Hi Marta, the installers who buy our racks keep asking for a fibre splice enclosure, and we have nothing to sell them. It's a 1U box where indoor cables end. They splice each fibre to a 1 m pigtail, store the joint, and patch from SC/UPC sockets on the front. One box takes 24 fibres from up to four cables. Sheaths run from 5 to 10 mm, with a rod or wire up to 3 mm, or aramid yarn, as the strength member. Splice sleeves are 60 x 2.4 mm, though some crews use 40 mm ones. The fibre mustn't bend tighter than 30 mm radius anywhere.

It goes into standard 19-inch racks: 482.6 mm face, M6 holes on 465.1 x 31.75 mm, 450 mm between the posts, 44.45 mm pitch with gear right above and below. Some are shallow wall cabinets, so no more than 220 mm behind the posts. One person holds it up while starting the screws, so keep it under 3 kg with pigtails in. A 100 N pull on a cable mustn't reach the glass, and a 70 N tug on a patch cord mustn't bend the front. Cable armour and the box itself need earthing with M4 ring lugs, and the rack's strap has to be reachable with the box shut.

Patch cords get moved every week, splices a few times in the box's life. If it has to come out of the rack for that, a screwdriver is fine, but the box itself should open by hand, under 20 N per finger, with no screws to lose. It lives indoors in equipment rooms. Plan on 5,000 a year and about 60 euros to make, sockets and pigtails included.

**Design reasoning**

**What the rack leaves us**

The posts leave 450 mm and the pitch 44.45 mm. I make the body 428 mm wide, which leaves room at the sides for ears, screw heads and an earth stud. It is 43.4 mm high in bare steel, about 43.65 mm coated. That leaves 0.8 mm to the unit above, so nothing may stand proud of the lid.

The loads are 100 N rearward on a cable and 70 N forward on a patch cord. The box's own weight hangs on its ears.

**A fixed box instead of a drawer**

A drawer would bring the splices out without a screwdriver. It also needs runners and a second case. The body already uses about 0.23 m² of 1 mm steel, or 1.8 kg, so a second case would break the 3 kg limit and eat into the 60 euros. Splices are rarely touched, so the box is fixed. Four rack screws release it, and it comes forward on the cables' slack.

The same sum sets the sheet. At 1.5 mm the body gains 0.9 kg and the product passes 3 kg.

**Twenty-four sockets in one row**

An SC adapter's flange is 22 mm long. Laid flat, 24 of them need 528 mm. Standing upright they fit at 16 mm pitch, with 6.3 mm webs between the cut-outs. I buy adapters with a steel clip that snaps behind the panel, which saves 48 small screws.

The panel is a separate piece. A front folded up from the floor would save six screws and nuts, but all 24 pigtails would then be plugged in from inside a shallow box. As it is, they are plugged in on the bench.

Held only by its end screws, 411 mm apart, the panel would be overstressed by the tug: 35 N x 197 mm over a section modulus of 22 mm³ is about 300 MPa. Mild sheet yields at 140 to 280. Two more M3 screws therefore hold its foot, each between two ports.

**Keeping the glass above 30 mm radius**

Plugs and boots take nearly 40 mm behind the panel. Trays 104 mm deep and a spool 96 mm across its petals would make almost 240 mm if placed one behind the other. They go side by side.

One tray for 24 sleeves would put some near its middle line. A fibre in the lane 46 mm off that line would turn into them at about (46 + 2) / 2 = 24 mm radius. Two stacked trays of 12 leave the middle free: the innermost sleeve lies 16.5 mm off, so its fibre turns at 31 mm. The spool's drum has a radius of 37.5 mm, and its six petals keep the coil down. Seven bought clips guide pigtails and buffer tubes along the floor.

**Holding the cable by its core**

A sheath clamp alone lets the core creep, so the two jobs are split. A stamped saddle steadies the sheath on a welded seat. The strength member runs on into a steel post, where a screw pinches it.

The pull acts 9.8 mm above the post's base. About the washer's 4 mm radius this loads the post's M4 screw with 100 x 9.8 / 4 = 245 N, or 28 MPa. At a friction of 0.15 on two faces the pinch must be 100 / 0.3 = 333 N, which an M4 screw gives at well under 0.5 N·m.

The post's cross hole is 4.5 mm. At 3.5 mm a 3 mm rod would have only 0.05 mm to spare above the post's lower screw, and an M4 x 10 that is 0.29 mm too long would shut it out. The wider hole leaves 0.05 + 0.5 = 0.55 mm.

Two oval openings, 74 x 24 mm, admit two cables each. Their bare sheet could cut a hand or a sheath as cables are fed through, so push-on plastic edging covers it and leaves 72 x 22 mm clear. An M4 stud between each pair of saddles takes the armour's lugs. A third points out of the right wall for the rack's strap.

**A lid that opens under two fingers**

Captive thumbscrews would stand into the 0.8 mm gap. Instead two flush sliders run in pockets sunk 1.5 mm into the lid. Each carries a bolt that reaches 2.8 mm under the pan's rear lip.

At the front, two tabs lanced down at 40 degrees slope under the panel's lip. The latch springs push the lid forward, and the slope draws its front down. The panel's lip rises 10 degrees to its edge, so the lid can rock there: raise the rear 3.5 degrees, about 11.5 mm, and draw it back.

The spring rate is 70,000 x 0.7⁴ / (8 x 5.3³ x 9) = 1.57 N/mm. Compressed 5 mm shut and 9 mm drawn, each spring gives 8 and 14 N. The bolt's square shoulder butts on the lip's edge, and 0.7 mm of overrun in the window lets it get there despite wear and scatter.

**Ears thicker than the box**

The box weighs 23 N and its middle lies 98 mm behind the posts. Each upper rack screw carries 11.5 x 98 / 31.75 = 35.5 N, about 15 mm from the ear's bend. In 2 mm steel that is 37 MPa. In 1 mm, as part of the front panel, it would be about 150 MPa before anyone leans on the box. The ears are therefore separate 2 mm angles, with two M4 screws each.

**Processes for 5,000 a year**

- The pan is laser-cut and folded, which needs no tool of its own. One thickness and one bend radius serve the whole body. The rear corners are spot-welded.
- Lid and panel are turret-punched, for their repeated ports and pressed forms.
- Ears, seats, saddles and latch brackets run at 10,000 to 20,000 a year and come off progressive dies.
- Posts are cut from hexagon bar.
- Trays, cover, spool, latch sliders and latch bolts are moulded. Windows under the trays' tabs replace side cores. Trays and spool are flame-retardant ABS and the cover is clear flame-retardant polycarbonate. Sliders and bolts are acetal, which slides dry.
- Adapters, pigtails, sleeves, caps, clips, edging and fasteners are bought.

**Order of assembly**

Clinch the seats' nuts, weld the seats into the pan, coat it, then clinch in its studs and other nuts. Push the edging onto the cable openings. Fit saddles, posts, earth hardware, spool and clips. Load the panel with adapters, pigtails and caps, and screw it on. Stack the trays under their cover and fit the ears. Weld the latch brackets under the lid and coat it, put in the bolts with their springs, snap the sliders in from above, and hook the lid on. The sleeves ship loose for the installer.

**Check against the brief**

- Rack fit: met. The face is 482.6 mm and the slots take M6 on the given holes. The widest point behind the ears, the side earth stud, is 223 mm from the centre, against 225.
- Height: met, about 43.65 mm coated in a 44.45 mm pitch. Against a 1U panel's nominal 43.65 mm nothing is left for fold scatter, so the pan's walls and the port panel's lip, which both carry the lid, have to come down by what trial folds show.
- Depth behind the posts: missed. The box itself takes 198 mm, but its cables leave rearward and cannot turn in the 22 mm that remain, so a cabinet with only 220 mm is too shallow. Before release it has to be worked out where the entries and their anchors can go, so that the cables turn within the 220 mm and still follow the box out between the posts.
- Mass with pigtails: met, 2.34 kg against 3 kg.
- 24 sockets, 24 sleeves of 60 or 40 mm, four cables: met. For weekly patching the sockets' rated matings must be had from their supplier.
- Sheaths of 5 to 10 mm: met. The saddle closes to 4.8 mm above its pad, and over 10 mm its screws still engage 2.2 mm of thread.
- Bend radius: 31 mm against 30 at the pigtails' tightest planned turn. Their 0.2 to 0.6 m of spare isn't laid out yet. Buffer tubes depend on the installer's care. A trial loading has to show that both keep to 30 mm.
- 100 N on a cable: to be tested. The screw is lightly loaded, but the grip on rods and yarn and the thin seat need proof.
- 70 N on a patch cord: to be tested.
- Opening by hand: met, 14 N per finger at full travel, which leaves 6 N for friction. The lid has no loose screws. The tray cover still has two knurled nuts that can be dropped, and these should be made captive.
- Earthing: studs and strap access met, bond resistance to be tested. The lid is bonded only through its bare hooks and the springs' pressure.
- 60 euros: not costed. Parts, tools and assembly need pricing before release. The fixed box, thin mild steel and snap-in adapters serve it.

Still open: the saddles have no hard stop, so a heavy hand can crush a sheath; they need spacers matched to it. The cable openings let dust in and need a brush or foam seal. The acetal latch parts and the polyethylene edging are not flame-retardant; I have to ask the buyer whether the equipment rooms require it. The model still lacks the rearranged cable entries and anchors.

design.py (build123d, millimetres) builds the pieces and their assembly, and ends with product, the parts list, where each made piece names the folder of its shop programs. Its other words: bodies: what moves as one, the first standing still; joins: how the copies of a body hold; joints: a tree, each at 0 in the pose drawn; after: joints that move first; stops: copies that meet at the end of a range; springs: their two ends; cables: drawn only; order: each copy with the way it comes from, and how far; show: about six seconds of the product at work; stands: false if it is held, hung or bolted down; mounted: what a wall, door or bench holds; comes_out: pulls right out; yearly: how many are made in a year; spec: the ratings, loads, sizes and flows of such a product; turn: leaves its place by turning; tools: tool points with their payload. Part 1 of 2:

FILE: design.py
"""1U rack fibre splice and patch enclosure with 24 SC ports. The cable entries face -y, the ports +y."""
from math import atan, cos, pi, radians, sin, tan

from build123d import *


# Rack face: EIA-310 / IEC 60297, 1U
RACK_W, RACK_HOLES_X, RACK_HOLES_Z = 482.6, 465.1, 31.75
RACK_SLOT = (12.5, 6.8)  # for M6 screws

# Shell
WIDTH, DEPTH = 428, 200
HEIGHT = 43.4
T, R = 1, 1  # sheet, inside bend radius
BEND = R + T
GAP, LID_PLAY = 0.3, 0.5  # between coated sheets; fore and aft of the shut lid
RIM, MID = HEIGHT - T, HEIGHT / 2
SIDE = WIDTH / 2
FRONT = DEPTH / 2 - 2  # face of the port panel
PAN_FRONT, PAN_REAR = FRONT - T, -DEPTH / 2 + T + LID_PLAY
RELIEF = BEND + T / 2
LIP = 9
PANEL_RISE = 10  # the panel's lip rises to its edge, so that the lid can rock this far on it
PANEL_FOLD = RIM - MID - T / 2 - (LIP - T / 2) * tan(radians(PANEL_RISE))
LIP_NOTCH = (110, 178)  # the rear lip leaves room here for the punch that folds the sides
LATCH_LIP, LATCH_LIP_END = 5, 197.5  # it is narrow over the bolts; its wide ends stop the lid's pockets
SIDE_LIP_END, FLANGE_TOP = FRONT - LIP - GAP, RIM - 3.5  # the front corners pass under the panel's lip
WRAP_REAR = PAN_REAR + T + 0.1  # the side walls wrap round the corners, inside the rear wall
WRAP_L = 15  # each wrap is spot-welded to the rear wall, 6 from its top and foot, before the seats go in
FLANGE, KERB = 15, 9.5  # the pan's front flanges, and the floor's upturned edge, below the adapters' M2 nuts
KERB_LUG = (10, 12.5)  # stands between two ports, for a clinch nut
ENTRY, ENTRY_X, ENTRY_Z = (74, 24), 157, 18
EDGING_T, EDGING_COVER = 1, 2  # push-on edging of the entries: its wall, and how far its legs reach over the sheet
FLANGE_SCREWS = [(s * (SIDE - 8.5), MID + dz) for s in (-1, 1) for dz in (-12, 12)]
KERB_SCREWS = [(-64, 7.5), (64, 7.5)]  # hold the panel's foot against a tug on a patch cord
PANEL_SCREWS, PANEL_HOLE = FLANGE_SCREWS + KERB_SCREWS, 4  # M3; the holes take up the scatter of the pan's bends
CLINCH = {3: (4.2, 6.3, 1.5), 4: (5.4, 7.9, 2)}  # self-clinching nuts: hole, body, height

# Ears
EAR_T, EAR_R, EAR_LEG, EAR_CORNER = 2, 1.5, 29, 2
EAR_FACE = RACK_W / 2 - SIDE
EAR_SLOT_X = RACK_HOLES_X / 2 - SIDE - 0.5
EAR_SCREW_Y, EAR_SCREW_Z = -19.5, (-11.5, 11.5)
CLEAR = {3: 3.4, 4: 4.5}  # clearance holes

# Lid: the latch springs press its sloping hooks against the edge of the panel's lip
LID_SIDE, SKIRT, LID_CORNER = SIDE - 1.5, 8, 1
HOOK_X, HOOK_W, HOOK_L, HOOK_SLOPE = 195.5, 16, 8, 40
HOOK_ROOT = FRONT - LIP - 2 * T / tan(radians(HOOK_SLOPE)) - T / 2 * (tan(radians(HOOK_SLOPE / 2)) + sin(radians(PANEL_RISE)))
LATCH_X, POCKET_Y = 190, -70.25
POCKET, POCKET_R, POCKET_H = (25, 34.5), 1.5, 1.5  # flat of the sunk pocket
LID_TILT, LID_TRAVEL = 3.5, 220  # raised at the rear, then drawn off its hooks

# Latch, flush with the lid: its origin is the middle of the finger cup, on the pocket's floor
CUP_Y, LATCH_Z = -73.5, HEIGHT - POCKET_H
STROKE, OVERRUN, PLAY = 4, 0.7, 0.2  # the overrun lets the bolt's shoulder reach the lip through wear and scatter
PLATE, PLATE_Y = (24, 29.5), 1.5
CUP_W, CUP_L, CUP_FLAT, CUP_DEPTH, CUP_WALL = 16, 14, 11.5, 8, 1.3
CUP_OUT = (CUP_W + 2 * CUP_WALL, CUP_L + 2 * CUP_WALL)
BOLT_TOP, BOLT_WALL, BOLT_RING, BOLT_H = -T - PLAY, 1.8, 5, 8
BOLT_FRONT = CUP_OUT[1] / 2 + BOLT_WALL
LIP_EDGE = (PAN_REAR + LATCH_LIP - CUP_Y, RIM - T - LATCH_Z)
NOSE_W, NOSE_TIP, NOSE_BEVEL = 12, LIP_EDGE[0] - 2.8, 4.5  # 2.8 under the lip
SHOULDER, SHOULDER_L = 0.4, 0.5  # on the nose, this far below and above the lip's edge, and its flat top
BARB, BARB_W, BARB_Z = 0.6, 7, BOLT_TOP - BOLT_RING
WINDOW, WINDOW_R = (CUP_OUT[0] + 2 * (BARB + PLAY), CUP_OUT[1] + STROKE + OVERRUN), 1.5  # leaves rails of 2.4
WINDOW_Y = CUP_Y + (STROKE - OVERRUN) / 2
TAIL_D, TAIL_L, TAIL_Z = 3.3, 17.4, -6
SPRING_D, SPRING_WIRE, SPRING_COILS, SPRING_FREE, SPRING_L = 6, 0.7, 9, 20, 15  # 8 to 14 N
BRACKET_W, BRACKET_FOOT, BRACKET_LEG, BRACKET_HOLE = 12, 13, 10.8, 4.4
BRACKET_HOLE_Z = LATCH_Z + TAIL_Z - RIM
SPRING_Y = CUP_Y + BOLT_FRONT
BRACKET_Y = SPRING_Y + SPRING_L
DRAFT = 1

# Cable anchors, two behind each entry. A saddle presses a sheath of 5 to 10 on a pad of its seat; its screws are
# turned only until their wave washers lie flat. The strength member runs straight on into a post, which takes the pull
CLAMP_X = [s * ENTRY_X + dx for s in (-1, 1) for dx in (-25, 25)]
SADDLE_Y, CLAMP_L, CLAMP_HOLES = -79, 38, (-14, 14)
SADDLE_T, SADDLE_W, SADDLE_ANGLE, SADDLE_HEEL, SADDLE_CROWN, SADDLE_FLANK = 2, 10, 50, 1, 6, 3.6
SADDLE_SPAN = (SADDLE_HEEL + SADDLE_T + SADDLE_CROWN) * sin(radians(SADDLE_ANGLE)) + SADDLE_FLANK * cos(radians(SADDLE_ANGLE))
SEAT_Y, SEAT_TOP, SEAT_H, SEAT_FEET = -77, 18, 8, (10, 22)
SEAT_NUTS = [(x, SADDLE_Y - SEAT_Y) for x in CLAMP_HOLES]
PAD, PLINTH = (5, 1.2), (10, 2.5)  # top and height of the seat's embosses, under the cable and under the post
POST_Y, POST_ACCESS = -56, 9  # the post's screw goes in from below, through a hole in the floor
POSTS = [(x, POST_Y) for x in CLAMP_X]
POST_AF, POST_H, POST_SINK, POST_HOLE, POST_HOLE_Z = 8, 16, 5, 4.5, 9.8  # for rods and wires to 3
ANCHOR_Z, ANCHOR_L = T + PLINTH[1], 10  # that screw's tip is the anvil, 0.95 above the floor of the cross hole
ROD_D, POST_SCREW_L = 2, 8  # the top screw stands as on a usual rod; where there is none it is run down on the anvil
CORNER = 1.5  # of small stampings

# Earth: a stud between each pair of saddles takes the ring lugs of the cables' armour. Posts, studs, panel and ears are
# bonded by toothed washers, and the lid by its hooks, all on masked spots that are sealed with contact grease
EARTH_Y = -75
ARMOUR_STUDS = [(s * ENTRY_X, EARTH_Y) for s in (-1, 1)]
STRAP_STUD = Location((SIDE - T, EARTH_Y, MID), (0, 90, 0))  # for the rack's strap, outside the right wall
EARTH = [*map(Location, ARMOUR_STUDS), STRAP_STUD]

# Fibre management. Pigtails go clockwise round the spool into the trays' rear right ports. Buffer tubes go anticlockwise
# round it into the front right ports; those from the left follow the lane and turn in between trays and spool
WALL = 1.8
TRAY_X, TRAY_Y = -36, -33
TRAY_L, TRAY_W, TRAY_H, TRAY_R, TRAY_CORNER = 150, 104, 11, 45, 4
TRAY_BOSSES, BOSS_D = [(-20, 0), (20, 0)], 7
PORT_Y, TIE_X, TIE_Y = 40, 69, 44
TIE_BRIDGE, TIE_TUNNEL = (7, 3.5, 2.7), (3.5, 9, 3)  # for ties 2.5 x 1
TIES = [Location((sx * TIE_X, sy * TIE_Y)) for sx in (-1, 1) for sy in (-1, 1)]
TAB_W, TAB_L, TAB_ROOT = 8, 11, 2.4
TABS = [*[Location((x, s * TRAY_W / 2), (0, 0, -s * 90)) for x in (-32, 32) for s in (-1, 1)],
        Location((-TRAY_L / 2, 0)), Location((TRAY_L / 2, 0), (0, 0, 180))]
SLEEVE_D, SLEEVE_L, SLEEVE_PITCH = 2.4, 60, 3.8
COMB_X, COMB_Y, COMB_SLOTS, COMB_L, COMB_H, SLOT_W = (-7, 7), 26, 6, 3, 6, 2.6  # both combs hold a sleeve of 40 too
BEAD, BEAD_Z = 0.2, 4.8
RIB_T, REST_X, REST_H, STOP_X, STOP_H = 1.6, (-20, 0, 20), 3, (-31.8, 31.8), 3.3  # ribs under the sleeves and beyond their ends
SLEEVE_Z = WALL + REST_H + SLEEVE_D / 2
SLEEVE_Y = [s * COMB_Y + (i - (COMB_SLOTS - 1) / 2) * SLEEVE_PITCH for s in (-1, 1) for i in range(COMB_SLOTS)]
SLOTS = [Location((x, y)) for x in COMB_X for y in SLEEVE_Y]
TRAY_Z = (T, T + TRAY_H)
COVER_Z, COVER_RIM = T + 2 * TRAY_H, 2.5
SPOOL_X, SPOOL_Y, SPOOL_R, SPOOL_H = 93, -14, 37.5, 24
SPOOL_LEAN = SPOOL_H * tan(radians(1.5 * DRAFT))
PETALS, PETAL_W, PETAL_R = 6, 18, 48
SPOOL_HOLES = [(-18, 0), (18, 0)]
TRAY_STUDS = [(TRAY_X + x, TRAY_Y + y) for x, y in TRAY_BOSSES]
SPOOL_STUDS = [(SPOOL_X + x, SPOOL_Y + y) for x, y in SPOOL_HOLES]

# Ports: SC simplex, IEC 61754-4, standing upright
PORTS, PORT_PITCH = 24, 16
PORT_X = [(i - (PORTS - 1) / 2) * PORT_PITCH for i in range(PORTS)]
SC_CUTOUT, SC_HOLE, SC_HOLE_PITCH = (9.7, 13.2), 2.4, 18  # cut-out before the coat
SC_BODY, SC_LENGTH, SC_FLANGE, SC_FLANGE_T = (9.3, 12.8), 27.4, 22, 3
SC_GRIP = 1.2  # from flange to clip, for the coated panel
SC_PLUG, SC_FERRULE, SC_WEB, SC_CATCH = (7.4, 9), 2.5, 4, 8
PLUG_L, BOOT_L = 25, 16
OPTICAL_Y = FRONT + SC_FLANGE_T / 2  # where the ferrules meet

# Guide clips: along the lane behind the plugs, and ahead of the posts for the buffer tubes
CLIP_BASE, CLIP_H, CLIP_W, CLIP_WALL = 16, 26, 5, 1.5
LANE_Y, TUBE_CLIP_Y = 30.5, -20
CLIPS = [*[Location((x, LANE_Y, T)) for x in PORT_X[2:PORTS // 2:3]],
         *[Location((x, TUBE_CLIP_Y, T), (0, 0, 90)) for x in CLAMP_X if abs(x - SPOOL_X) > PETAL_R]]

WASHER = {3: (3.2, 7, 0.5), 4: (4.3, 9, 0.8)}  # ISO 7089; an M3 wave washer, DIN 137, lies flat in the same room
TOOTHED = {3: (3.2, 6, 0.4), 4: (4.3, 8, 0.5)}  # DIN 6797 A
POST_Z = ANCHOR_Z + T + TOOTHED[4][2]

ON_FLOOR = (Align.CENTER, Align.CENTER, Align.MIN)
HANGING = (Align.CENTER, Align.CENTER, Align.MAX)


def folded(*points, t=T, r=R):
    """Section of folded sheet, from the corners of its middle line."""
    with BuildSketch() as section:
        with BuildLine():
            FilletPolyline(*points, radius=r + t / 2)
        trace(line_width=t)
    return section.sketch


def make_pan():
    h = T / 2
    with BuildPart() as pan:
        # side wall with its top lip and its front and rear flanges
        with BuildSketch(Plane.XZ.offset(-WRAP_REAR - BEND)):
            add(folded((SIDE - RELIEF, h), (SIDE - h, h), (SIDE - h, RIM - h), (SIDE - LIP, RIM - h)))
        extrude(amount=WRAP_REAR - PAN_FRONT + 2 * BEND)
        with BuildSketch(Plane.XY.offset(RELIEF)):
            add(folded((SIDE - LIP, WRAP_REAR + h), (SIDE - h, WRAP_REAR + h), (SIDE - h, PAN_FRONT - h), (SIDE - FLANGE, PAN_FRONT - h)))
        extrude(amount=RIM - BEND - RELIEF)
        # the wrap's weld lap, low enough to swing in under the rear lip
        with Locations((SIDE - WRAP_L, WRAP_REAR, RELIEF)):
            Box(WRAP_L - LIP, T, FLANGE_TOP - RELIEF, align=Align.MIN)
        with Locations((SIDE, SIDE_LIP_END, FLANGE_TOP)):
            Box(2 * FLANGE, 2 * FLANGE, 2 * BEND, align=(Align.CENTER, Align.MIN, Align.MIN), mode=Mode.SUBTRACT)
        with Locations(*[Plane((SIDE, DEPTH / 2 + EAR_SCREW_Y, MID + z), z_dir=(1, 0, 0)) for z in EAR_SCREW_Z]):
            Hole(CLINCH[4][0] / 2, T)
        mirror(about=Plane.YZ)
        # floor and kerb
        with Locations((0, (PAN_FRONT + PAN_REAR) / 2)):
            Box(WIDTH - 2 * BEND, PAN_FRONT - PAN_REAR - 2 * BEND, T, align=ON_FLOOR)
        with BuildSketch(Plane.YZ):
            add(folded((PAN_FRONT - RELIEF, h), (PAN_FRONT - h, h), (PAN_FRONT - h, KERB)))
        extrude(amount=SIDE - FLANGE - GAP, both=True)
        with Locations(*[(x, PAN_FRONT - h, KERB) for x, z in KERB_SCREWS]):
            Box(KERB_LUG[0], T, KERB_LUG[1] - KERB, align=ON_FLOOR)
        # rear wall, and its lip between the side lips
        with BuildSketch(Plane.YZ):
            add(folded((PAN_REAR + RELIEF, h), (PAN_REAR + h, h), (PAN_REAR + h, RIM - BEND)))
        extrude(amount=SIDE - RELIEF, both=True)
        with BuildSketch(Plane.YZ):
            add(folded((PAN_REAR + h, RIM - RELIEF), (PAN_REAR + h, RIM - h), (PAN_REAR + LIP, RIM - h)))
        extrude(amount=SIDE - LIP - GAP, both=True)
        with Locations((0, PAN_REAR, RIM)), GridLocations(sum(LIP_NOTCH), 0, 2, 1):
            Box(LIP_NOTCH[1] - LIP_NOTCH[0], 2 * LIP, 2 * BEND, mode=Mode.SUBTRACT)
        with Locations((0, PAN_REAR + LIP, RIM)), GridLocations(LIP_NOTCH[1] + LATCH_LIP_END, 0, 2, 1):
            Box(LATCH_LIP_END - LIP_NOTCH[1], 2 * (LIP - LATCH_LIP), 2 * BEND, mode=Mode.SUBTRACT)
        # corner reliefs
        with Locations(*[(x, y) for x in (-SIDE, SIDE) for y in (WRAP_REAR, PAN_FRONT)]):
            Box(2 * RELIEF, 2 * RELIEF, 2 * RELIEF, mode=Mode.SUBTRACT)
        # cable entries
        with BuildSketch(Plane.XZ.offset(-PAN_REAR)):
            with Locations((-ENTRY_X, ENTRY_Z), (ENTRY_X, ENTRY_Z)):
                SlotOverall(*ENTRY)
        extrude(amount=-T, mode=Mode.SUBTRACT)
        # holes for clinch nuts, studs and the posts' screws
        with Locations(*[Plane((x, PAN_FRONT, z), z_dir=(0, 1, 0)) for x, z in PANEL_SCREWS]):
            Hole(CLINCH[3][0] / 2, T)
        for d, places in ((3, TRAY_STUDS + SPOOL_STUDS), (4, EARTH), (POST_ACCESS, POSTS)):
            with Locations(*places):
                Cylinder(d / 2, T, align=ON_FLOOR, mode=Mode.SUBTRACT)
    return pan.part


def make_port_panel():
    """Origin: the middle of its face."""
    with BuildPart() as panel:
        with BuildSketch(Plane.YZ):
            add(folded((-T / 2, -MID), (-T / 2, PANEL_FOLD), (-LIP, RIM - MID - T / 2)))
        extrude(amount=SIDE, both=True)
        with BuildSketch(Plane.XZ):
            with Locations(*[(x, 0) for x in PORT_X]):
                Rectangle(*SC_CUTOUT)
                with GridLocations(0, SC_HOLE_PITCH, 1, 2):
                    Circle(SC_HOLE / 2)
            with Locations(*[(x, z - MID) for x, z in PANEL_SCREWS]):
                Circle(PANEL_HOLE / 2)
        extrude(amount=T, mode=Mode.SUBTRACT)
    return panel.part


def make_lid():
    """Origin: the middle of its top face."""
    h, rear = T / 2, -DEPTH / 2
    tip = (HOOK_ROOT + HOOK_L * cos(radians(HOOK_SLOPE)), -h - HOOK_L * sin(radians(HOOK_SLOPE)))
    with BuildPart() as lid:
        with BuildSketch(Plane.YZ):
            add(folded((FRONT, -h), (rear + h, -h), (rear + h, -SKIRT)))
        extrude(amount=LID_SIDE, both=True)
        fillet(lid.edges().filter_by(Axis.Z).group_by(Axis.Y)[-1] + lid.edges().filter_by(Axis.Y).group_by(Axis.Z)[0], LID_CORNER)
        for s in (-1, 1):
            # sunk latch pocket and its window
            for z, mode in ((-T, Mode.ADD), (0, Mode.SUBTRACT)):
                with BuildSketch(Plane.XY.offset(z)):
                    with Locations((s * LATCH_X, POCKET_Y)):
                        RectangleRounded(*[a + 2 * POCKET_H for a in POCKET], POCKET_R + POCKET_H)
                extrude(amount=-POCKET_H, taper=45, mode=mode)
            with BuildSketch():
                with Locations((s * LATCH_X, WINDOW_Y)):
                    RectangleRounded(*WINDOW, WINDOW_R)
            extrude(amount=-POCKET_H - T, mode=Mode.SUBTRACT)
            # lanced hook that slopes under the panel's lip
            with Locations((s * HOOK_X, HOOK_ROOT + HOOK_L / 2)):
                Box(HOOK_W, HOOK_L, T, align=HANGING, mode=Mode.SUBTRACT)
            with BuildSketch(Plane.YZ.offset(s * HOOK_X)):
                add(folded((HOOK_ROOT - T, -h), (HOOK_ROOT, -h), tip, r=h))
            extrude(amount=HOOK_W / 2, both=True)
    return lid.part


def make_ear():
    """Origin: where the pan's side meets the ear's face, at mid height."""
    h = EAR_T / 2
    with BuildPart() as ear:
        with BuildSketch():
            add(folded((EAR_FACE, -h), (h, -h), (h, -EAR_LEG), t=EAR_T, r=EAR_R))
        extrude(amount=MID, both=True)
        fillet(ear.edges().filter_by(Axis.Y).group_by(Axis.X)[-1] + ear.edges().filter_by(Axis.X).group_by(Axis.Y)[0], EAR_CORNER)
        with BuildSketch(Plane.XZ):
            with Locations((EAR_SLOT_X, -RACK_HOLES_Z / 2), (EAR_SLOT_X, RACK_HOLES_Z / 2)):
                SlotOverall(*RACK_SLOT)
        extrude(amount=EAR_T, mode=Mode.SUBTRACT)
        with BuildSketch(Plane.YZ):
            with Locations(*[(EAR_SCREW_Y, z) for z in EAR_SCREW_Z]):
                Circle(CLEAR[4] / 2)
        extrude(amount=EAR_T, mode=Mode.SUBTRACT)
    return ear.part


def barrel(grow=0):
    """Outline of the finger cup: flat sides and bowed ends."""
    x, y, flat = CUP_W / 2 + grow, CUP_L / 2 + grow, (CUP_FLAT + grow) / 2
    with BuildSketch() as outline:
        with BuildLine():
            for s in (-1, 1):
                ThreePointArc((-x, s * flat), (0, s * y), (x, s * flat))
                Line((s * x, -flat), (s * x, flat))
        make_face()
        fillet(outline.vertices(), 2 + grow)
    return outline.sketch


def make_latch_slider():
    bottom = -CUP_DEPTH - CUP_WALL
    x = CUP_OUT[0] / 2
    with BuildPart() as slider:
        with BuildSketch(Plane.XY.offset(PLAY)):
            with Locations((0, PLATE_Y)):
                RectangleRounded(*PLATE, POCKET_R)
        extrude(amount=POCKET_H - PLAY)
        fillet(slider.edges().group_by(Axis.Z)[-1], 0.4)
        with BuildSketch(Plane.XY.offset(PLAY)):
            add(barrel(CUP_WALL))
        extrude(amount=bottom - PLAY, taper=DRAFT)
        fillet(slider.edges().group_by(Axis.Z)[0], 1)
        # pads that run in the window, and barbs that catch under the bolt's ring
        with BuildSketch(Plane.XZ):
            with Locations((x + BARB, -T)):
                Rectangle(BARB + T, PLAY + T, align=(Align.MAX, Align.MIN))
            Polygon((x - T, BARB_Z), (x - T, BARB_Z - 2.5), (x - GAP, BARB_Z - 2.5), (x + BARB, BARB_Z - 1), (x + BARB, BARB_Z), align=None)
            mirror(about=Plane.YZ)
        extrude(amount=BARB_W / 2, both=True)
        with BuildSketch(Plane.XY.offset(POCKET_H)):
            add(barrel())
        extrude(amount=-POCKET_H - CUP_DEPTH, taper=DRAFT, mode=Mode.SUBTRACT)
        fillet(slider.edges(Select.LAST).group_by(Axis.Z)[0], CUP_WALL / 2)
    return slider.part


def make_latch_bolt():
    """A ring round the finger cup, with a bevelled nose and a tail for the spring."""
    width = CUP_OUT[0] + 2 * BOLT_WALL
    nose = -NOSE_TIP - BOLT_FRONT
    y, land, top = LIP_EDGE[0], LIP_EDGE[1] - SHOULDER, LIP_EDGE[1] + SHOULDER
    with BuildPart() as bolt:
        # the ring, and the nose as a channel whose bevel rides over the lip
        with BuildSketch(Plane.XY.offset(BOLT_TOP)):
            RectangleRounded(width, 2 * BOLT_FRONT, BOLT_WALL / 2)
            RectangleRounded(NOSE_W, -NOSE_TIP, BOLT_WALL / 2, align=(Align.CENTER, Align.MAX))
        extrude(amount=-BOLT_H, taper=DRAFT)
        with BuildSketch(Plane.XY.offset(BOLT_TOP)):
            RectangleRounded(*CUP_OUT, BOLT_RING / 2)
        extrude(amount=-BOLT_H, taper=-DRAFT, mode=Mode.SUBTRACT)
        with BuildSketch(Plane.XY.offset(BOLT_TOP - BOLT_WALL)):
            with Locations((0, -BOLT_FRONT)):
                RectangleRounded(NOSE_W - 2 * BOLT_WALL, 2 * nose, BOLT_WALL / 2, align=(Align.CENTER, Align.MAX))
        extrude(amount=-BOLT_H, taper=-DRAFT, mode=Mode.SUBTRACT)
        # a land that locks under the lip, and a square shoulder that butts on its edge and so presses the lid forward
        with BuildSketch(Plane.YZ):
            Polygon((NOSE_TIP, BOLT_TOP), (y + SHOULDER_L + top - BOLT_TOP, BOLT_TOP), (y + SHOULDER_L, top), (y, top), (y, land),
                    (NOSE_TIP + SHOULDER, land), align=None)
        extrude(amount=NOSE_W / 2 - BOLT_WALL, both=True)
        # ledges for the slider's barbs
        with BuildSketch(Plane.YZ):
            with Locations((0, BARB_Z)):
                Trapezoid(BARB_W + 4, BOLT_H - BOLT_RING, 65, align=(Align.CENTER, Align.MAX))
        extrude(amount=width / 2, both=True, mode=Mode.SUBTRACT)
        with BuildSketch(Plane.YZ):
            Polygon((NOSE_TIP, BOLT_TOP - 0.8), (NOSE_TIP, BOLT_TOP - BOLT_H), (NOSE_TIP + NOSE_BEVEL, BOLT_TOP - BOLT_H), align=None)
        extrude(amount=width / 2, both=True, mode=Mode.SUBTRACT)
        with BuildSketch(Plane.XZ.offset(BOLT_WALL / 2 - BOLT_FRONT)):
            with Locations((0, TAIL_Z)):
                Circle(TAIL_D / 2)
        extrude(amount=-BOLT_WALL / 2 - TAIL_L)
        chamfer(bolt.edges().group_by(Axis.Y)[-1], 0.5)
    return bolt.part

def make_latch_bracket():
    """Seat of the spring and guide of the bolt's tail. Origin: its corner under the lid."""
    with BuildPart() as bracket:
        with BuildSketch(Plane.YZ):
            add(folded((BRACKET_FOOT, -T / 2), (T / 2, -T / 2), (T / 2, -BRACKET_LEG)))
        extrude(amount=BRACKET_W / 2, both=True)
        fillet(bracket.edges().filter_by(Axis.Z).group_by(Axis.Y)[-1] + bracket.edges().filter_by(Axis.Y).group_by(Axis.Z)[0], CORNER)
        with BuildSketch(Plane.XZ):
            with Locations((0, BRACKET_HOLE_Z)):
                Circle(BRACKET_HOLE / 2)
        extrude(amount=-T, mode=Mode.SUBTRACT)
    return bracket.part

def make_latch_spring():
    """The room that its coils fill, as fitted."""
    with BuildPart() as spring:
        Cylinder(SPRING_D / 2, SPRING_L, align=ON_FLOOR)
        Hole(SPRING_D / 2 - SPRING_WIRE)
    return spring.part


def make_clamp_seat():
    """Hat section that lifts the cable to the entry; its front foot carries the post."""
    h, y = T / 2, (SEAT_TOP - T) / 2
    rear, front = (SEAT_TOP / 2 + foot for foot in SEAT_FEET)
    with BuildPart() as seat:
        with BuildSketch(Plane.YZ):
            add(folded((-rear, h), (-y, h), (-y, SEAT_H - h), (y, SEAT_H - h), (y, h), (front, h)))
        extrude(amount=CLAMP_L / 2, both=True)
        ends = seat.edges().filter_by(Axis.Z).group_by(Axis.Y)
        fillet(ends[0] + ends[-1], CORNER)
        for (d, rise), at, face in ((PAD, SEAT_Y, SEAT_H), (PLINTH, POST_Y, T)):
            for z, mode in ((face, Mode.ADD), (face - T, Mode.SUBTRACT)):
                with Locations((0, at - SEAT_Y, z)):
                    Cone(d / 2 + rise, d / 2, rise, align=ON_FLOOR, mode=mode)
        with Locations(*SEAT_NUTS):
            Hole(CLINCH[3][0] / 2)
        with Locations((0, POST_Y - SEAT_Y)):
            Hole(CLEAR[4] / 2)
    return seat.part


def make_saddle():
    h = SADDLE_T / 2
    with BuildPart() as saddle:
        with BuildSketch(Plane.XZ):
            with BuildLine():
                foot = Line((-CLAMP_L / 2, h), (-SADDLE_SPAN, h))
                heel = JernArc(foot @ 1, foot % 1, SADDLE_HEEL + h, SADDLE_ANGLE)
                flank = PolarLine(heel @ 1, SADDLE_FLANK, SADDLE_ANGLE)
                JernArc(flank @ 1, flank % 1, SADDLE_CROWN + h, -SADDLE_ANGLE)
                mirror(about=Plane.YZ)
            trace(line_width=SADDLE_T)
        extrude(amount=SADDLE_W / 2, both=True)
        ends = saddle.edges().filter_by(Axis.Z).group_by(Axis.X)
        fillet(ends[0] + ends[-1], CORNER)
        with Locations(*[(x, 0) for x in CLAMP_HOLES]):
            Hole(CLEAR[3] / 2)
    return saddle.part


def make_post():
    """Tapped M4 right through. A spanner holds it with its cross hole on the cable's line while it is screwed down;
    the top screw then pinches the strength member on the tip of the screw below."""
    with BuildPart() as post:
        with BuildSketch():
            RegularPolygon(POST_AF / 2, 6, major_radius=False)
        extrude(amount=POST_H)
        with Locations(Plane(origin=(0, 0, 0), z_dir=(0, 0, -1)), Plane.XY.offset(POST_H)):
            CounterSinkHole(4 / 2, POST_SINK / 2, counter_sink_angle=90)
        with Locations(Plane.XZ.shift_origin((0, 0, POST_HOLE_Z))):
            Hole(POST_HOLE / 2)
    return post.part


def tie_tunnel():
    """The room under a tie bridge, open through the tray's floor."""
    with BuildPart() as tunnel:
        with BuildSketch():
            Rectangle(*TIE_TUNNEL[:2])
        extrude(amount=TIE_TUNNEL[2], taper=3)
    return tunnel.part


def tab_window():
    """The room under a retaining tab, open through the tray's floor."""
    with BuildPart() as window:
        with BuildSketch():
            with Locations((TAB_ROOT, 0)):
                Rectangle(TAB_L - TAB_ROOT + 1.5, TAB_W + 3, align=(Align.MIN, Align.CENTER))
        extrude(amount=TRAY_H - WALL, taper=3)
        fillet(window.edges().group_by(Axis.Z)[-1].sort_by(Axis.X)[0], WALL / 2)
    return window.part


def sleeve_slot():
    """A slot of a comb, open through the tray's floor; its two beads hold the sleeve down."""
    y = SLOT_W / 2
    with BuildPart() as slot:
        with BuildSketch(Plane.YZ.shift_origin((0, 0, WALL))):
            Polygon((0, -WALL), (y + 0.08, -WALL), (y, BEAD_Z - 0.6), (y - BEAD, BEAD_Z), (y - BEAD, BEAD_Z + 0.2), (y, COMB_H), (0, COMB_H), align=None)
            mirror(about=Plane.YZ)
        extrude(amount=COMB_L / 2, both=True)
    return slot.part


def make_splice_tray():
    """Oval track for spare fibre, a port with a tie bridge at each corner, and combs for 12 sleeves."""
    with BuildPart() as tray:
        with BuildSketch():
            RectangleRounded(TRAY_L, TRAY_W, TRAY_CORNER)
        extrude(amount=WALL)
        with BuildSketch(Plane.XY.offset(WALL)):
            RectangleRounded(TRAY_L, TRAY_W, TRAY_R)
            RectangleRounded(TRAY_L - 2 * WALL, TRAY_W - 2 * WALL, TRAY_R - WALL, mode=Mode.SUBTRACT)
            Rectangle(TRAY_L, 2 * PORT_Y, mode=Mode.INTERSECT)
            with GridLocations(0, TRAY_W - WALL, 1, 2):
                Rectangle(TRAY_L - 2 * TRAY_CORNER, WALL)
            with Locations(*TRAY_BOSSES):
                Circle(BOSS_D / 2)
        extrude(amount=TRAY_H - WALL, taper=DRAFT)
        roots = tray.edges(Select.LAST).filter_by_position(Axis.Z, WALL - 0.01, WALL + 0.01)
        fillet(roots.filter_by(Axis.X).filter_by_position(Axis.Y, -TRAY_W / 2 + 1, TRAY_W / 2 - 1).group_by(Edge.length)[-1]
               + roots.filter_by(GeomType.CIRCLE).filter_by_position(Axis.X, -TRAY_L / 4, TRAY_L / 4), WALL / 4)
        with BuildSketch(Plane.XY.offset(WALL)):
            with Locations(*TABS), Locations((WALL / 2, 0)):
                Rectangle(TAB_L - WALL / 2, TAB_W, align=(Align.MIN, Align.CENTER))
        extrude(amount=TRAY_H - WALL, taper=DRAFT)
        with Locations(*TABS):
            add(tab_window(), mode=Mode.SUBTRACT)
        with BuildSketch(Plane.XY.offset(WALL)):
            with Locations(*TIES):
                Rectangle(*TIE_BRIDGE[:2])
        extrude(amount=TIE_BRIDGE[2], taper=DRAFT)
        with Locations(*TIES):
            add(tie_tunnel(), mode=Mode.SUBTRACT)
        for places, thick, height in ((REST_X, RIB_T, REST_H), (COMB_X, COMB_L, COMB_H), (STOP_X, RIB_T, STOP_H)):
            with BuildSketch(Plane.XY.offset(WALL)):
                with Locations(*[(x, s * COMB_Y) for x in places for s in (-1, 1)]):
                    Rectangle(thick, (COMB_SLOTS + 1) * SLEEVE_PITCH - SLOT_W)
            extrude(amount=height, taper=DRAFT)
        with Locations(*SLOTS):
            add(sleeve_slot(), mode=Mode.SUBTRACT)
        with BuildSketch():
            with Locations(*TRAY_BOSSES):
                Circle(CLEAR[3] / 2)
        extrude(amount=TRAY_H, taper=-DRAFT, mode=Mode.SUBTRACT)
    return tray.part


def make_tray_cover():
    """Origin: the face that lies on the tray. It has rims on the long sides only, clear of the fibres' ports."""
    with BuildPart() as cover:
        with BuildSketch():
            RectangleRounded(TRAY_L, TRAY_W + 2 * (GAP + WALL), TRAY_CORNER)
        extrude(amount=WALL, taper=DRAFT)
        fillet(cover.edges().group_by(Axis.Z)[-1], 1)
        with BuildSketch():
            with GridLocations(0, TRAY_W + 2 * GAP + WALL, 1, 2):
                Rectangle(TRAY_L - 2 * TRAY_CORNER, WALL)
        extrude(amount=-COVER_RIM, taper=DRAFT)
        with Locations(*TRAY_BOSSES):
            Hole(CLEAR[3] / 2)
    return cover.part


def make_spool():
    """Drum that limits the pigtails' bend, with petals that keep the coil down."""
    mouth = SPOOL_R + SPOOL_LEAN
    with BuildPart() as spool:
        with BuildSketch(Plane.XZ) as section:
            Polygon((0, 0), (SPOOL_R, 0), (mouth, SPOOL_H), (mouth - WALL, SPOOL_H), (SPOOL_R - WALL, WALL), (0, WALL), align=None)
            fillet(section.vertices().sort_by_distance((SPOOL_R - WALL, WALL, 0))[0], WALL / 2)
        revolve()
        with BuildSketch(Plane.XY.offset(SPOOL_H)):
            Circle(mouth)
            with PolarLocations(PETAL_R - PETAL_W / 2, PETALS):
                RectangleRounded(PETAL_W, PETAL_W, PETAL_W / 3)
            Circle(mouth - WALL, mode=Mode.SUBTRACT)
        extrude(amount=WALL)
        with Locations(*SPOOL_HOLES):
            Hole(CLEAR[3] / 2)
    return spool.part


def make_sc_adapter():
    """Origin: the optical plane. The leaves of its steel clip spring out behind the panel."""
    z, seat = SC_BODY[1] / 2, -SC_FLANGE_T / 2 - SC_GRIP
    port = [a + 0.1 for a in SC_PLUG]
    with BuildPart() as adapter:
        with BuildSketch(Plane.XZ):
            Rectangle(*SC_BODY)
        extrude(amount=SC_LENGTH / 2, both=True)
        with BuildSketch(Plane.XZ):
            Rectangle(SC_BODY[0], SC_FLANGE)
            with GridLocations(0, SC_HOLE_PITCH, 1, 2):
                Circle(SC_HOLE / 2, mode=Mode.SUBTRACT)
        extrude(amount=SC_FLANGE_T / 2, both=True)
        with BuildSketch(Plane.YZ):
            Polygon((seat - 7, z), (seat - 7, z - 0.3), (seat, z + 0.5), (seat, z + 0.8), align=None)
            mirror(about=Plane.XZ)
        extrude(amount=2.5, both=True)
        # two ports with key slots, and hooks that hold the plugs
        for s in (-1, 1):
            with BuildSketch(Plane.XZ.offset(s * SC_WEB / 2)):
                Rectangle(*port)
                with Locations((port[0] / 2, 0)):
                    Rectangle(2, 2.1)
            extrude(amount=s * SC_LENGTH / 2, mode=Mode.SUBTRACT)
        with Locations(*[(0, sy * SC_CATCH, sz * port[1] / 2) for sy in (-1, 1) for sz in (-1, 1)]):
            Box(3, 1, 0.9)
        with Locations(Plane.XZ):
            Hole(SC_FERRULE / 2)
    return adapter.part


def make_pigtail_plug():
    """SC/UPC plug and boot. Origin: the ferrule's end."""
    with BuildPart() as plug:
        with BuildSketch(Plane.XZ.offset(SC_WEB / 2)):
            Rectangle(*SC_PLUG)
        extrude(amount=PLUG_L - SC_WEB / 2)
        with Locations((0, -SC_CATCH, -SC_PLUG[1] / 2), (0, -SC_CATCH, SC_PLUG[1] / 2)):
            Box(3.4, 1.1, 1.2, mode=Mode.SUBTRACT)
        with Locations((SC_PLUG[0] / 2, -10, 0)):
            Box(1.6, 5, 1.8)
        with Locations(Plane.XZ):
            Cylinder(SC_FERRULE / 2, SC_WEB / 2, align=ON_FLOOR)
        with Locations(Plane.XZ.offset(PLUG_L)):
            Cone(3, 1.2, BOOT_L, align=ON_FLOOR)
    return plug.part


def make_dust_cap():
    """Origin: the adapter's mouth."""
    with BuildPart() as cap:
        with BuildSketch(Plane.XZ):
            Rectangle(*[a + 0.12 for a in SC_PLUG])
        extrude(amount=5)
        with Locations((0, 0.75, 0)):
            Box(9, 1.5, 11)
        with Locations((0, 3.5, 0)):
            Box(2, 4, 8)
    return cap.part


def make_splice_sleeve():
    with BuildPart() as sleeve:
        Cylinder(SLEEVE_D / 2, SLEEVE_L, rotation=(0, 90, 0))
    return sleeve.part


def make_entry_edging():
    """U-section pushed over the edge of a cable entry. Origin: the entry's middle, on the wall's outer face."""
    with BuildPart() as edging:
        for y, thick, cover in ((-EDGING_T, EDGING_T, EDGING_COVER), (0, T, 0), (T, EDGING_T, EDGING_COVER)):
            with BuildSketch(Plane.XZ.offset(-y)):
                SlotOverall(*[a + 2 * cover for a in ENTRY])
                SlotOverall(*[a - 2 * EDGING_T for a in ENTRY], mode=Mode.SUBTRACT)
            extrude(amount=-thick)
    return edging.part


def make_fibre_clip():
    """Origin: the middle of its adhesive pad. Fibres are laid in through the slit and run along x."""
    with BuildPart() as clip:
        Box(CLIP_BASE, CLIP_BASE, CLIP_WALL, align=ON_FLOOR)
        with BuildSketch(Plane.YZ):
            with Locations((0, CLIP_H / 2)):
                RectangleRounded(CLIP_BASE, CLIP_H, 2 * CLIP_WALL)
                RectangleRounded(CLIP_BASE - 2 * CLIP_WALL, CLIP_H - 2 * CLIP_WALL, CLIP_WALL, mode=Mode.SUBTRACT)
            with Locations((0, CLIP_H - CLIP_WALL / 2)):
                Rectangle(0.8, 3 * CLIP_WALL, rotation=45, mode=Mode.SUBTRACT)
        extrude(amount=CLIP_W / 2, both=True)
    return clip.part


def make_screw(d, length):
    """ISO 7045."""
    head_d, head_h = {3: (5.6, 2.4), 4: (8, 3.1)}[d]
    with BuildPart() as screw:
        Cylinder(head_d / 2, head_h, align=ON_FLOOR)
        fillet(screw.edges().group_by(Axis.Z)[-1], 0.55 * head_h)
        Cylinder(d / 2, length, align=HANGING)
        with Locations((0, 0, head_h)), PolarLocations(0, 2, angular_range=180):
            Box(d, d / 4, head_h / 2, align=HANGING, mode=Mode.SUBTRACT)
    return screw.part


def make_stud(d, length):
    # self-clinching; its flush, ribbed head is left out
    with BuildPart() as stud:
        Cylinder(d / 2, length, align=ON_FLOOR)
    return stud.part


def make_clinch_nut(d):
    shank, body, height = CLINCH[d]
    with BuildPart() as nut:
        Cylinder(body / 2, height, align=ON_FLOOR)
        Cylinder(shank / 2, 0.9, align=HANGING)
        Hole(d / 2)
    return nut.part


def make_nut(d):
    """ISO 4032."""
    flats, height = {3: (5.5, 2.4), 4: (7, 3.2)}[d]
    with BuildPart() as nut:
        with BuildSketch():
            RegularPolygon(flats / 2, 6, major_radius=False)
            Circle(d / 2, mode=Mode.SUBTRACT)
        extrude(amount=height)
    return nut.part


def make_washer(d):
    bore, outside, thickness = WASHER[d]
    with BuildPart() as washer:
        Cylinder(outside / 2, thickness, align=ON_FLOOR)
        Hole(bore / 2)
    return washer.part


def make_toothed_washer(d):
    # its twisted teeth lie flat here
    bore, outside, thickness = TOOTHED[d]
    with BuildPart() as washer:
        with BuildSketch():
            Circle(outside / 2)
            Circle(bore / 2, mode=Mode.SUBTRACT)
            with PolarLocations(outside / 2, 8):
                Rectangle(0.45 * d, 0.3 * d, mode=Mode.SUBTRACT)
        extrude(amount=thickness)
    return washer.part


def make_knurled_nut():
    # DIN 466 M3, without its knurl
    with BuildPart() as nut:
        Cylinder(3, 3.9, align=ON_FLOOR)
        with Locations((0, 0, 3.9)):
            Cylinder(6, 3, align=ON_FLOOR)
        Hole(3 / 2)
    return nut.part


def pigtail(i):
    """Fibre i: from its boot, at a radius of 30 or more, on to the spool and clockwise round it, along the tray's track
    and into its sleeve. The ports furthest from the spool take the front combs, which are reached first."""
    east, west, north, south = [1, 0, 0], [-1, 0, 0], [0, 1, 0], [0, -1, 0]
    tray, slot = divmod(i, len(SLEEVE_Y))
    x, y = PORT_X[i], OPTICAL_Y - PLUG_L - BOOT_L
    z, r = MID - (PORTS - 1 - i) // 6, SPOOL_R + 1.2 + i % 6 * 0.3
    reach, aside, leave = y - SPOOL_Y, x - SPOOL_X - r, radians(150)  # angles on the drum run clockwise from its front
    if aside < 0:  # one bend, then straight on to the drum
        meet = heading = max(2 * atan(1 + aside / reach), 0)
        at = [x + (reach - r) * (1 - sin(meet)), y - (reach - r) * cos(meet), z]
    else:  # an S, which keeps ahead of the posts
        meet, heading = pi / 2, pi / 2 + 2 * atan(aside / reach)
        at = [x - aside / 2, y - reach / 2, z]
    way = [([x, y, MID], south), (at, [cos(heading), -sin(heading), 0])]
    way += [([SPOOL_X + r * sin(a), SPOOL_Y + r * cos(a), z], [cos(a), -sin(a), 0]) for a in (meet, (meet + leave) / 2, leave)]
    lane, sleeve_z = PORT_Y + 6 + i % 3, TRAY_Z[tray] + SLEEVE_Z
    track, end, sleeve_y = sleeve_z - 1 + slot // 3, SLEEVE_L / 2, SLEEVE_Y[-1 - slot]
    inside = [((TIE_X, -lane, track), west), ((-end, -lane, track), west)]
    if sleeve_y > 0:
        inside += [((-end - (lane + sleeve_y) / 2, (sleeve_y - lane) / 2, track), north), ((-end, sleeve_y, sleeve_z), east)]
    else:
        inside += [((-TRAY_L / 2 + 4, 0, track), north), ((-end, lane, track), east), ((end, lane, track), east),
                   ((end + (lane - sleeve_y) / 2, (sleeve_y + lane) / 2, track), south), ((end, sleeve_y, sleeve_z), west)]
    way += [([TRAY_X + p[0], TRAY_Y + p[1], p[2]], d) for p, d in inside]
    return [["box", p, d] for p, d in way]


if __name__ == "__main__":
    slider, bolt, bracket, spring = make_latch_slider(), make_latch_bolt(), make_latch_bracket(), make_latch_spring()
    ear, seat, saddle, post, tray = make_ear(), make_clamp_seat(), make_saddle(), make_post(), make_splice_tray()
    adapter, plug, cap, sleeve = make_sc_adapter(), make_pigtail_plug(), make_dust_cap(), make_splice_sleeve()
    m3x5, m3x10, m4x6 = make_screw(3, 5), make_screw(3, 10), make_screw(4, 6)
    clinch_m3, clinch_m4 = make_clinch_nut(3), make_clinch_nut(4)
    washer_m3, toothed_m3, toothed_m4 = make_washer(3), make_toothed_washer(3), make_toothed_washer(4)
    latches = (-LATCH_X, LATCH_X)
    ear_screws = [Location((s * (SIDE + EAR_T), DEPTH / 2 + EAR_SCREW_Y, MID + z), (0, s * 90, 0)) for s in (-1, 1) for z in EAR_SCREW_Z]
    assembly = Compound(children=[
        Location() * make_pan(),  # Pan-1
        Location((0, FRONT, MID)) * make_port_panel(),  # Port panel-1
        *[Location((x, FRONT, z), (-90, 0, 0)) * toothed_m3 for x, z in PANEL_SCREWS],  # Panel washer
        *[Location((x, FRONT + TOOTHED[3][2], z), (-90, 0, 0)) * m3x5 for x, z in PANEL_SCREWS],  # Panel screw
        *[Location((x, PAN_FRONT - T, z), (90, 0, 0)) * clinch_m3 for x, z in PANEL_SCREWS],  # Panel nut
        *[Location((s * SIDE, DEPTH / 2, MID), (0, 90 - s * 90, 0)) * ear for s in (-1, 1)],  # Ear
        *[place * toothed_m4 for place in ear_screws],  # Ear washer
        *[place * Location((0, 0, TOOTHED[4][2])) * m4x6 for place in ear_screws],  # Ear screw
        *[Location((s * (SIDE - T), DEPTH / 2 + EAR_SCREW_Y, MID + z), (0, -s * 90, 0)) * clinch_m4 for s in (-1, 1) for z in EAR_SCREW_Z],  # Ear nut
        Location((0, 0, HEIGHT)) * make_lid(),  # Lid-1
        *[Location((x, CUP_Y, LATCH_Z)) * slider for x in latches],  # Latch slider
        *[Location((x, CUP_Y, LATCH_Z)) * bolt for x in latches],  # Latch bolt
        *[Location((x, BRACKET_Y, RIM)) * bracket for x in latches],  # Latch bracket
        *[Location((x, SPRING_Y, LATCH_Z + TAIL_Z), (-90, 0, 0)) * spring for x in latches],  # Latch spring
        *[Location((x, SEAT_Y, T)) * seat for x in CLAMP_X],  # Clamp seat
        *[Location((x, SADDLE_Y, T + SEAT_H)) * saddle for x in CLAMP_X],  # Saddle
        *[Location((x + dx, SADDLE_Y, T + SEAT_H + SADDLE_T)) * washer_m3 for x in CLAMP_X for dx in CLAMP_HOLES],  # Saddle washer
        *[Location((x + dx, SADDLE_Y, T + SEAT_H + SADDLE_T + WASHER[3][2])) * m3x10 for x in CLAMP_X for dx in CLAMP_HOLES],  # Saddle screw
        *[Location((x + dx, SADDLE_Y, SEAT_H), (180, 0, 0)) * clinch_m3 for x in CLAMP_X for dx in CLAMP_HOLES],  # Saddle nut
        *[Location((*p, ANCHOR_Z), (180, 0, 0)) * make_screw(4, ANCHOR_L) for p in POSTS],  # Anchor screw
        *[Location((*p, ANCHOR_Z + T)) * toothed_m4 for p in POSTS],  # Anchor washer
        *[Location((*p, POST_Z)) * post for p in POSTS],  # Post
        *[Location((*p, ANCHOR_Z + ANCHOR_L + ROD_D + POST_SCREW_L)) * make_screw(4, POST_SCREW_L) for p in POSTS],  # Post screw
        *[place * make_stud(4, 10) for place in EARTH],  # Earth stud
        *[place * Location((0, 0, T)) * toothed_m4 for place in EARTH],  # Toothed washer
        *[place * Location((0, 0, T + TOOTHED[4][2])) * make_washer(4) for place in EARTH],  # Earth washer
        *[place * Location((0, 0, T + TOOTHED[4][2] + WASHER[4][2])) * make_nut(4) for place in EARTH],  # Earth nut
        *[place * make_fibre_clip() for place in CLIPS],  # Fibre clip
        *[Location((x, PAN_REAR, ENTRY_Z)) * make_entry_edging() for x in (-ENTRY_X, ENTRY_X)],  # Entry edging
        *[Location(p) * make_stud(3, 8) for p in SPOOL_STUDS],  # Spool stud
        Location((SPOOL_X, SPOOL_Y, T)) * make_spool(),  # Spool-1
        *[Location((*p, T + WALL)) * washer_m3 for p in SPOOL_STUDS],  # Spool washer
        *[Location((*p, T + WALL + WASHER[3][2])) * make_nut(3) for p in SPOOL_STUDS],  # Spool nut
        *[Location(p) * make_stud(3, 30) for p in TRAY_STUDS],  # Tray stud
        *[Location((TRAY_X, TRAY_Y, z)) * tray for z in TRAY_Z],  # Splice tray
        *[Location((TRAY_X, TRAY_Y + y, z + SLEEVE_Z)) * sleeve for z in TRAY_Z for y in SLEEVE_Y],  # Splice sleeve
        Location((TRAY_X, TRAY_Y, COVER_Z)) * make_tray_cover(),  # Tray cover-1
        *[Location((*p, COVER_Z + WALL)) * make_knurled_nut() for p in TRAY_STUDS],  # Tray nut

        *[Location((x, OPTICAL_Y, MID)) * adapter for x in PORT_X],  # SC adapter
        *[Location((x, OPTICAL_Y, MID)) * plug for x in PORT_X],  # Pigtail plug
        *[Location((x, OPTICAL_Y + SC_LENGTH / 2, MID)) * cap for x in PORT_X],  # Dust cap
    ])


def copies(name, last, first=1):
    return [f"{name}-{i}" for i in range(first, last + 1)]


BLACK = "#2e2d34 paint"
FIBRE_COLOURS = ["#1f5fd0", "#f08020", "#20a040", "#7a4a20", "#808890", "#f4f4f4", "#d02020", "#181818", "#f0d020", "#8040b0", "#f090b0", "#30c0c8"]
UP, DOWN, FORE, AFT = [0, 0, 1], [0, 0, -1], [0, 1, 0], [0, -1, 0]
HANDS = {"left latch": (1, -LATCH_X), "right latch": (2, LATCH_X)}
STUDS = copies("Earth stud", 2) + copies("Spool stud", 2) + copies("Tray stud", 2)
PANEL_NUTS = copies("Panel nut", len(PANEL_SCREWS))
NUTS_OF_SEAT = {i: copies("Saddle nut", 2 * i, 2 * i - 1) for i in range(1, len(CLAMP_X) + 1)}
TOOTHED_M4 = {"bought": "toothed lock washer DIN 6797 A 4.3", "finish": "zinc steel", "material": "spring steel", "grams": 0.1}
LID_WAY = [0, -cos(radians(LID_TILT)), sin(radians(LID_TILT))]
LID_PIVOT = [0, FRONT - LIP, RIM]

DRAWN, SHOT = dict.fromkeys(HANDS, STROKE), dict.fromkeys(HANDS, 0)

product = {
    "name": "1U rack fibre splice and patch enclosure",
    "yearly": 5000,
    "pieces": {
        "Pan": {"folder": "pan", "material": "steel DC01", "finish": BLACK},
        "Port panel": {"folder": "port_panel", "material": "steel DC01", "finish": BLACK},
        "Lid": {"folder": "lid", "material": "steel DC01", "finish": BLACK},
        "Ear": {"folder": "ear", "material": "steel DC01", "finish": BLACK},
        "Latch slider": {"folder": "latch_slider", "material": "acetal (POM)", "finish": "#2a292f plastic"},
        "Latch bolt": {"folder": "latch_bolt", "material": "acetal (POM)", "finish": "black plastic"},
        "Latch bracket": {"folder": "latch_bracket", "material": "steel DC01", "finish": BLACK},
        "Latch spring": {"folder": "latch_spring", "material": "stainless steel 304", "finish": "stainless steel"},
        "Clamp seat": {"folder": "clamp_seat", "material": "steel DC01", "finish": BLACK},
        "Saddle": {"folder": "saddle", "material": "steel DC01", "finish": "zinc steel"},
        "Post": {"folder": "post", "material": "free-cutting steel 11SMnPb30", "finish": "zinc steel"},
        "Splice tray": {"folder": "splice_tray", "material": "ABS V0", "finish": "#e4e4e0 plastic"},
        "Tray cover": {"folder": "tray_cover", "material": "PC V0", "finish": "clear"},
        "Spool": {"folder": "spool", "material": "ABS V0", "finish": "#e4e4e0 plastic"},
        "SC adapter": {"bought": "SC/UPC simplex adapter with zirconia sleeve and steel panel clip", "finish": "#1c56c8 plastic", "material": "PBT-GF30", "grams": 2.8},
        "Pigtail plug": {"bought": "SC/UPC pigtail 1 m, G.652D 9/125, 0.9 mm buffer", "finish": "#2a6ae0 plastic", "material": "PBT-GF30", "grams": 3.5},
        "Splice sleeve": {"bought": "heat-shrink fusion splice sleeve 60 x 2.4 with steel rod", "finish": "#c8d0d4 plastic", "material": "LDPE", "grams": 0.5},
        "Dust cap": {"bought": "SC adapter dust cap", "finish": "black plastic", "material": "LDPE", "grams": 0.4},
        "Fibre clip": {"bought": "self-adhesive fibre guide clip, opening 13 x 23", "finish": "#e4e4e0 plastic", "material": "PA6", "grams": 1},
        "Entry edging": {"bought": "push-on U-section edging for 1 mm sheet, 175 mm length", "finish": "black plastic", "material": "LDPE", "grams": 1.1},
        "Panel washer": {**TOOTHED_M4, "bought": "toothed lock washer DIN 6797 A 3.2", "grams": 0.05},
        "Panel screw": {"bought": "ISO7045 M3x5"},
        "Panel nut": {"bought": "CLINCH M3"},
        "Ear nut": {"bought": "CLINCH M4"},
        "Saddle nut": {"bought": "CLINCH M3"},
        "Anchor screw": {"bought": "ISO7045 M4x10"},
        "Anchor washer": TOOTHED_M4,
        "Ear washer": TOOTHED_M4,
        "Ear screw": {"bought": "ISO7045 M4x6", "finish": "zinc steel"},
        "Saddle washer": {"bought": "DIN137 M3"},
        "Saddle screw": {"bought": "ISO7045 M3x10", "finish": "zinc steel"},
        "Post screw": {"bought": "ISO7045 M4x8"},
        "Earth stud": {"bought": "STUD M4x10"},
        "Toothed washer": TOOTHED_M4,
        "Earth washer": {"bought": "ISO7089 M4", "finish": "yellow zinc"},
        "Earth nut": {"bought": "ISO4032 M4", "finish": "yellow zinc"},
        "Spool stud": {"bought": "STUD M3x8"},
        "Spool washer": {"bought": "ISO7089 M3"},
        "Spool nut": {"bought": "ISO4032 M3"},
        "Tray stud": {"bought": "STUD M3x30"},
        "Tray nut": {"bought": "DIN466 M3"},
    },
    "bodies": {
        "box": ["Pan-1"],
        "lid": ["Lid-1", *copies("Latch bracket", 2), *copies("Latch spring", 2)],
        **{hand: [f"Latch slider-{i}", f"Latch bolt-{i}"] for hand, (i, x) in HANDS.items()},
    },
    "joins": [
        # clinched, with no interference: the press squeezes the sheet into a knurl and an undercut
        *[[c, "Pan-1", "press"] for c in STUDS + ["Earth stud-3"] + PANEL_NUTS + copies("Ear nut", 4)],
        *[[c, f"Clamp seat-{i}", "press"] for i, nuts in NUTS_OF_SEAT.items() for c in nuts],
        *[[c, "Pan-1", "weld"] for c in copies("Clamp seat", 4)],  # spot welds
        *[[c, "Lid-1", "weld"] for c in copies("Latch bracket", 2)],  # spot welds
        *[[c, "Pan-1", "glue"] for c in copies("Fibre clip", len(CLIPS))],  # by their own pads
        *[[c, "Pan-1", "snap"] for c in copies("Entry edging", 2)],  # its soft legs give way, then grip the sheet
        *[[f"Latch slider-{i}", f"Latch bolt-{i}", "snap"] for i in (1, 2)],
        *[[c, "Port panel-1", "snap"] for c in copies("SC adapter", PORTS)],
        *[[a, b, "snap"] for a, b in zip(copies("Pigtail plug", PORTS), copies("SC adapter", PORTS))],
        *[[a, b, "press"] for a, b in zip(copies("Dust cap", PORTS), copies("SC adapter", PORTS))],  # a light fit that fingers undo
        *[[c, f"Splice tray-{i // len(SLEEVE_Y) + 1}", "snap"] for i, c in enumerate(copies("Splice sleeve", PORTS))],
    ],
    "joints": [
        # once unlatched the lid is loose: a hand rocks it on the edge of the panel's lip and draws it off its hooks
        {"name": "lid", "type": "turn-slide", "on": "box", "moves": "lid", "at": LID_PIVOT, "axis": LID_WAY, "about": [-1, 0, 0],
         "range": {"turn": [0, LID_TILT], "slide": [0, LID_TRAVEL]}, "after": {**DRAWN, "lid.turn": LID_TILT}, "comes_out": True},
        *[{"name": hand, "type": "slide", "on": "lid", "moves": hand, "at": [x, CUP_Y, LATCH_Z], "axis": FORE, "range": [0, STROKE]}
          for hand, (i, x) in HANDS.items()],
    ],
    "stops": [{"joint": hand, "at": at, "between": pair} for hand, (i, x) in HANDS.items()
              for at, pair in ((0, [f"Latch bolt-{i}", "Pan-1"]), (STROKE, [f"Latch slider-{i}", "Lid-1"]))],
    "springs": [{"copy": f"Latch spring-{i}", "from": [hand, [x, SPRING_Y, LATCH_Z + TAIL_Z]], "to": ["lid", [x, BRACKET_Y, LATCH_Z + TAIL_Z]]}
                for hand, (i, x) in HANDS.items()],
    # each pigtail is 1 m long, of which 0.4 to 0.8 is drawn; its spare turns and the installer's cables are left out
    "cables": [{"d": 0.9, "finish": f"{FIBRE_COLOURS[i % 12]} plastic", "through": pigtail(i)} for i in range(PORTS)],
    "order": [
        {"put": ["Pan-1"]},
        *[step for i, nuts in NUTS_OF_SEAT.items() for step in (
            {"group": f"seat {i}", "steps": [{"put": [f"Clamp seat-{i}"]}, {"put": nuts, "from": DOWN, "travel": 15}]},
            {"put": [f"@seat {i}"], "path": [[0, LIP, 0], [0, 0, 50]]})],
        # the pan is coated here, between welding and clinching
        {"put": STUDS, "from": DOWN, "travel": 35},
        *[{"put": [c], "path": [[0, -8, 0], [-x / 10, 0, 0], [0, 0, 50]]} for c, (x, z) in zip(PANEL_NUTS, PANEL_SCREWS)],
        *[{"put": copies("Ear nut", 2 * i, 2 * i - 1), "from": [-s, 0, 0], "travel": 15} for i, s in ((1, -1), (2, 1))],
        {"put": ["Earth stud-3"], "from": [-1, 0, 0], "travel": 20},
        {"put": copies("Entry edging", 2), "from": AFT, "travel": 20},
        {"put": [*copies("Saddle", 4), *copies("Anchor washer", 4), *copies("Toothed washer", 2), "Spool-1"], "from": UP, "travel": 50},
        {"put": [*copies("Post", 4), *copies("Saddle washer", 8), *copies("Earth washer", 2), *copies("Spool washer", 2)], "from": UP, "travel": 50},
        {"put": copies("Anchor screw", 4), "from": DOWN, "travel": 20},
        {"put": [*copies("Saddle screw", 8), *copies("Post screw", 4), *copies("Earth nut", 2), *copies("Spool nut", 2)], "from": UP, "travel": 50},
        *[{"put": [f"{name}-3"], "from": [1, 0, 0], "travel": 20} for name in ("Toothed washer", "Earth washer", "Earth nut")],
        {"put": copies("Fibre clip", len(CLIPS)), "from": UP, "travel": 50},
        {"group": "ports", "steps": [
            {"put": ["Port panel-1"]},
            {"put": copies("SC adapter", PORTS), "from": FORE, "travel": 20},
            {"put": copies("Pigtail plug", PORTS), "from": AFT, "travel": 20},
            {"put": copies("Dust cap", PORTS), "from": FORE, "travel": 10}]},
        {"put": ["@ports"], "from": FORE, "travel": 50},
        *[{"put": copies(name, len(PANEL_SCREWS)), "from": FORE, "travel": 25} for name in ("Panel washer", "Panel screw")],
        # the sleeves ship loose; the installer shrinks them over the splices and stows them in this order
        {"put": ["Splice tray-1"], "from": UP, "travel": 50},
        {"put": copies("Splice sleeve", 12), "from": UP, "travel": 50},
        {"put": ["Splice tray-2"], "from": UP, "travel": 50},
        {"put": copies("Splice sleeve", 24, 13), "from": UP, "travel": 50},
        {"put": ["Tray cover-1"], "from": UP, "travel": 50},
        {"put": copies("Tray nut", 2), "from": UP, "travel": 50},
        *[step for i, s in ((1, -1), (2, 1)) for step in (
            {"put": [f"Ear-{i}"], "from": [s, 0, 0], "travel": 20},
            *[{"put": copies(name, 2 * i, 2 * i - 1), "from": [s, 0, 0], "travel": 35} for name in ("Ear washer", "Ear screw")])],
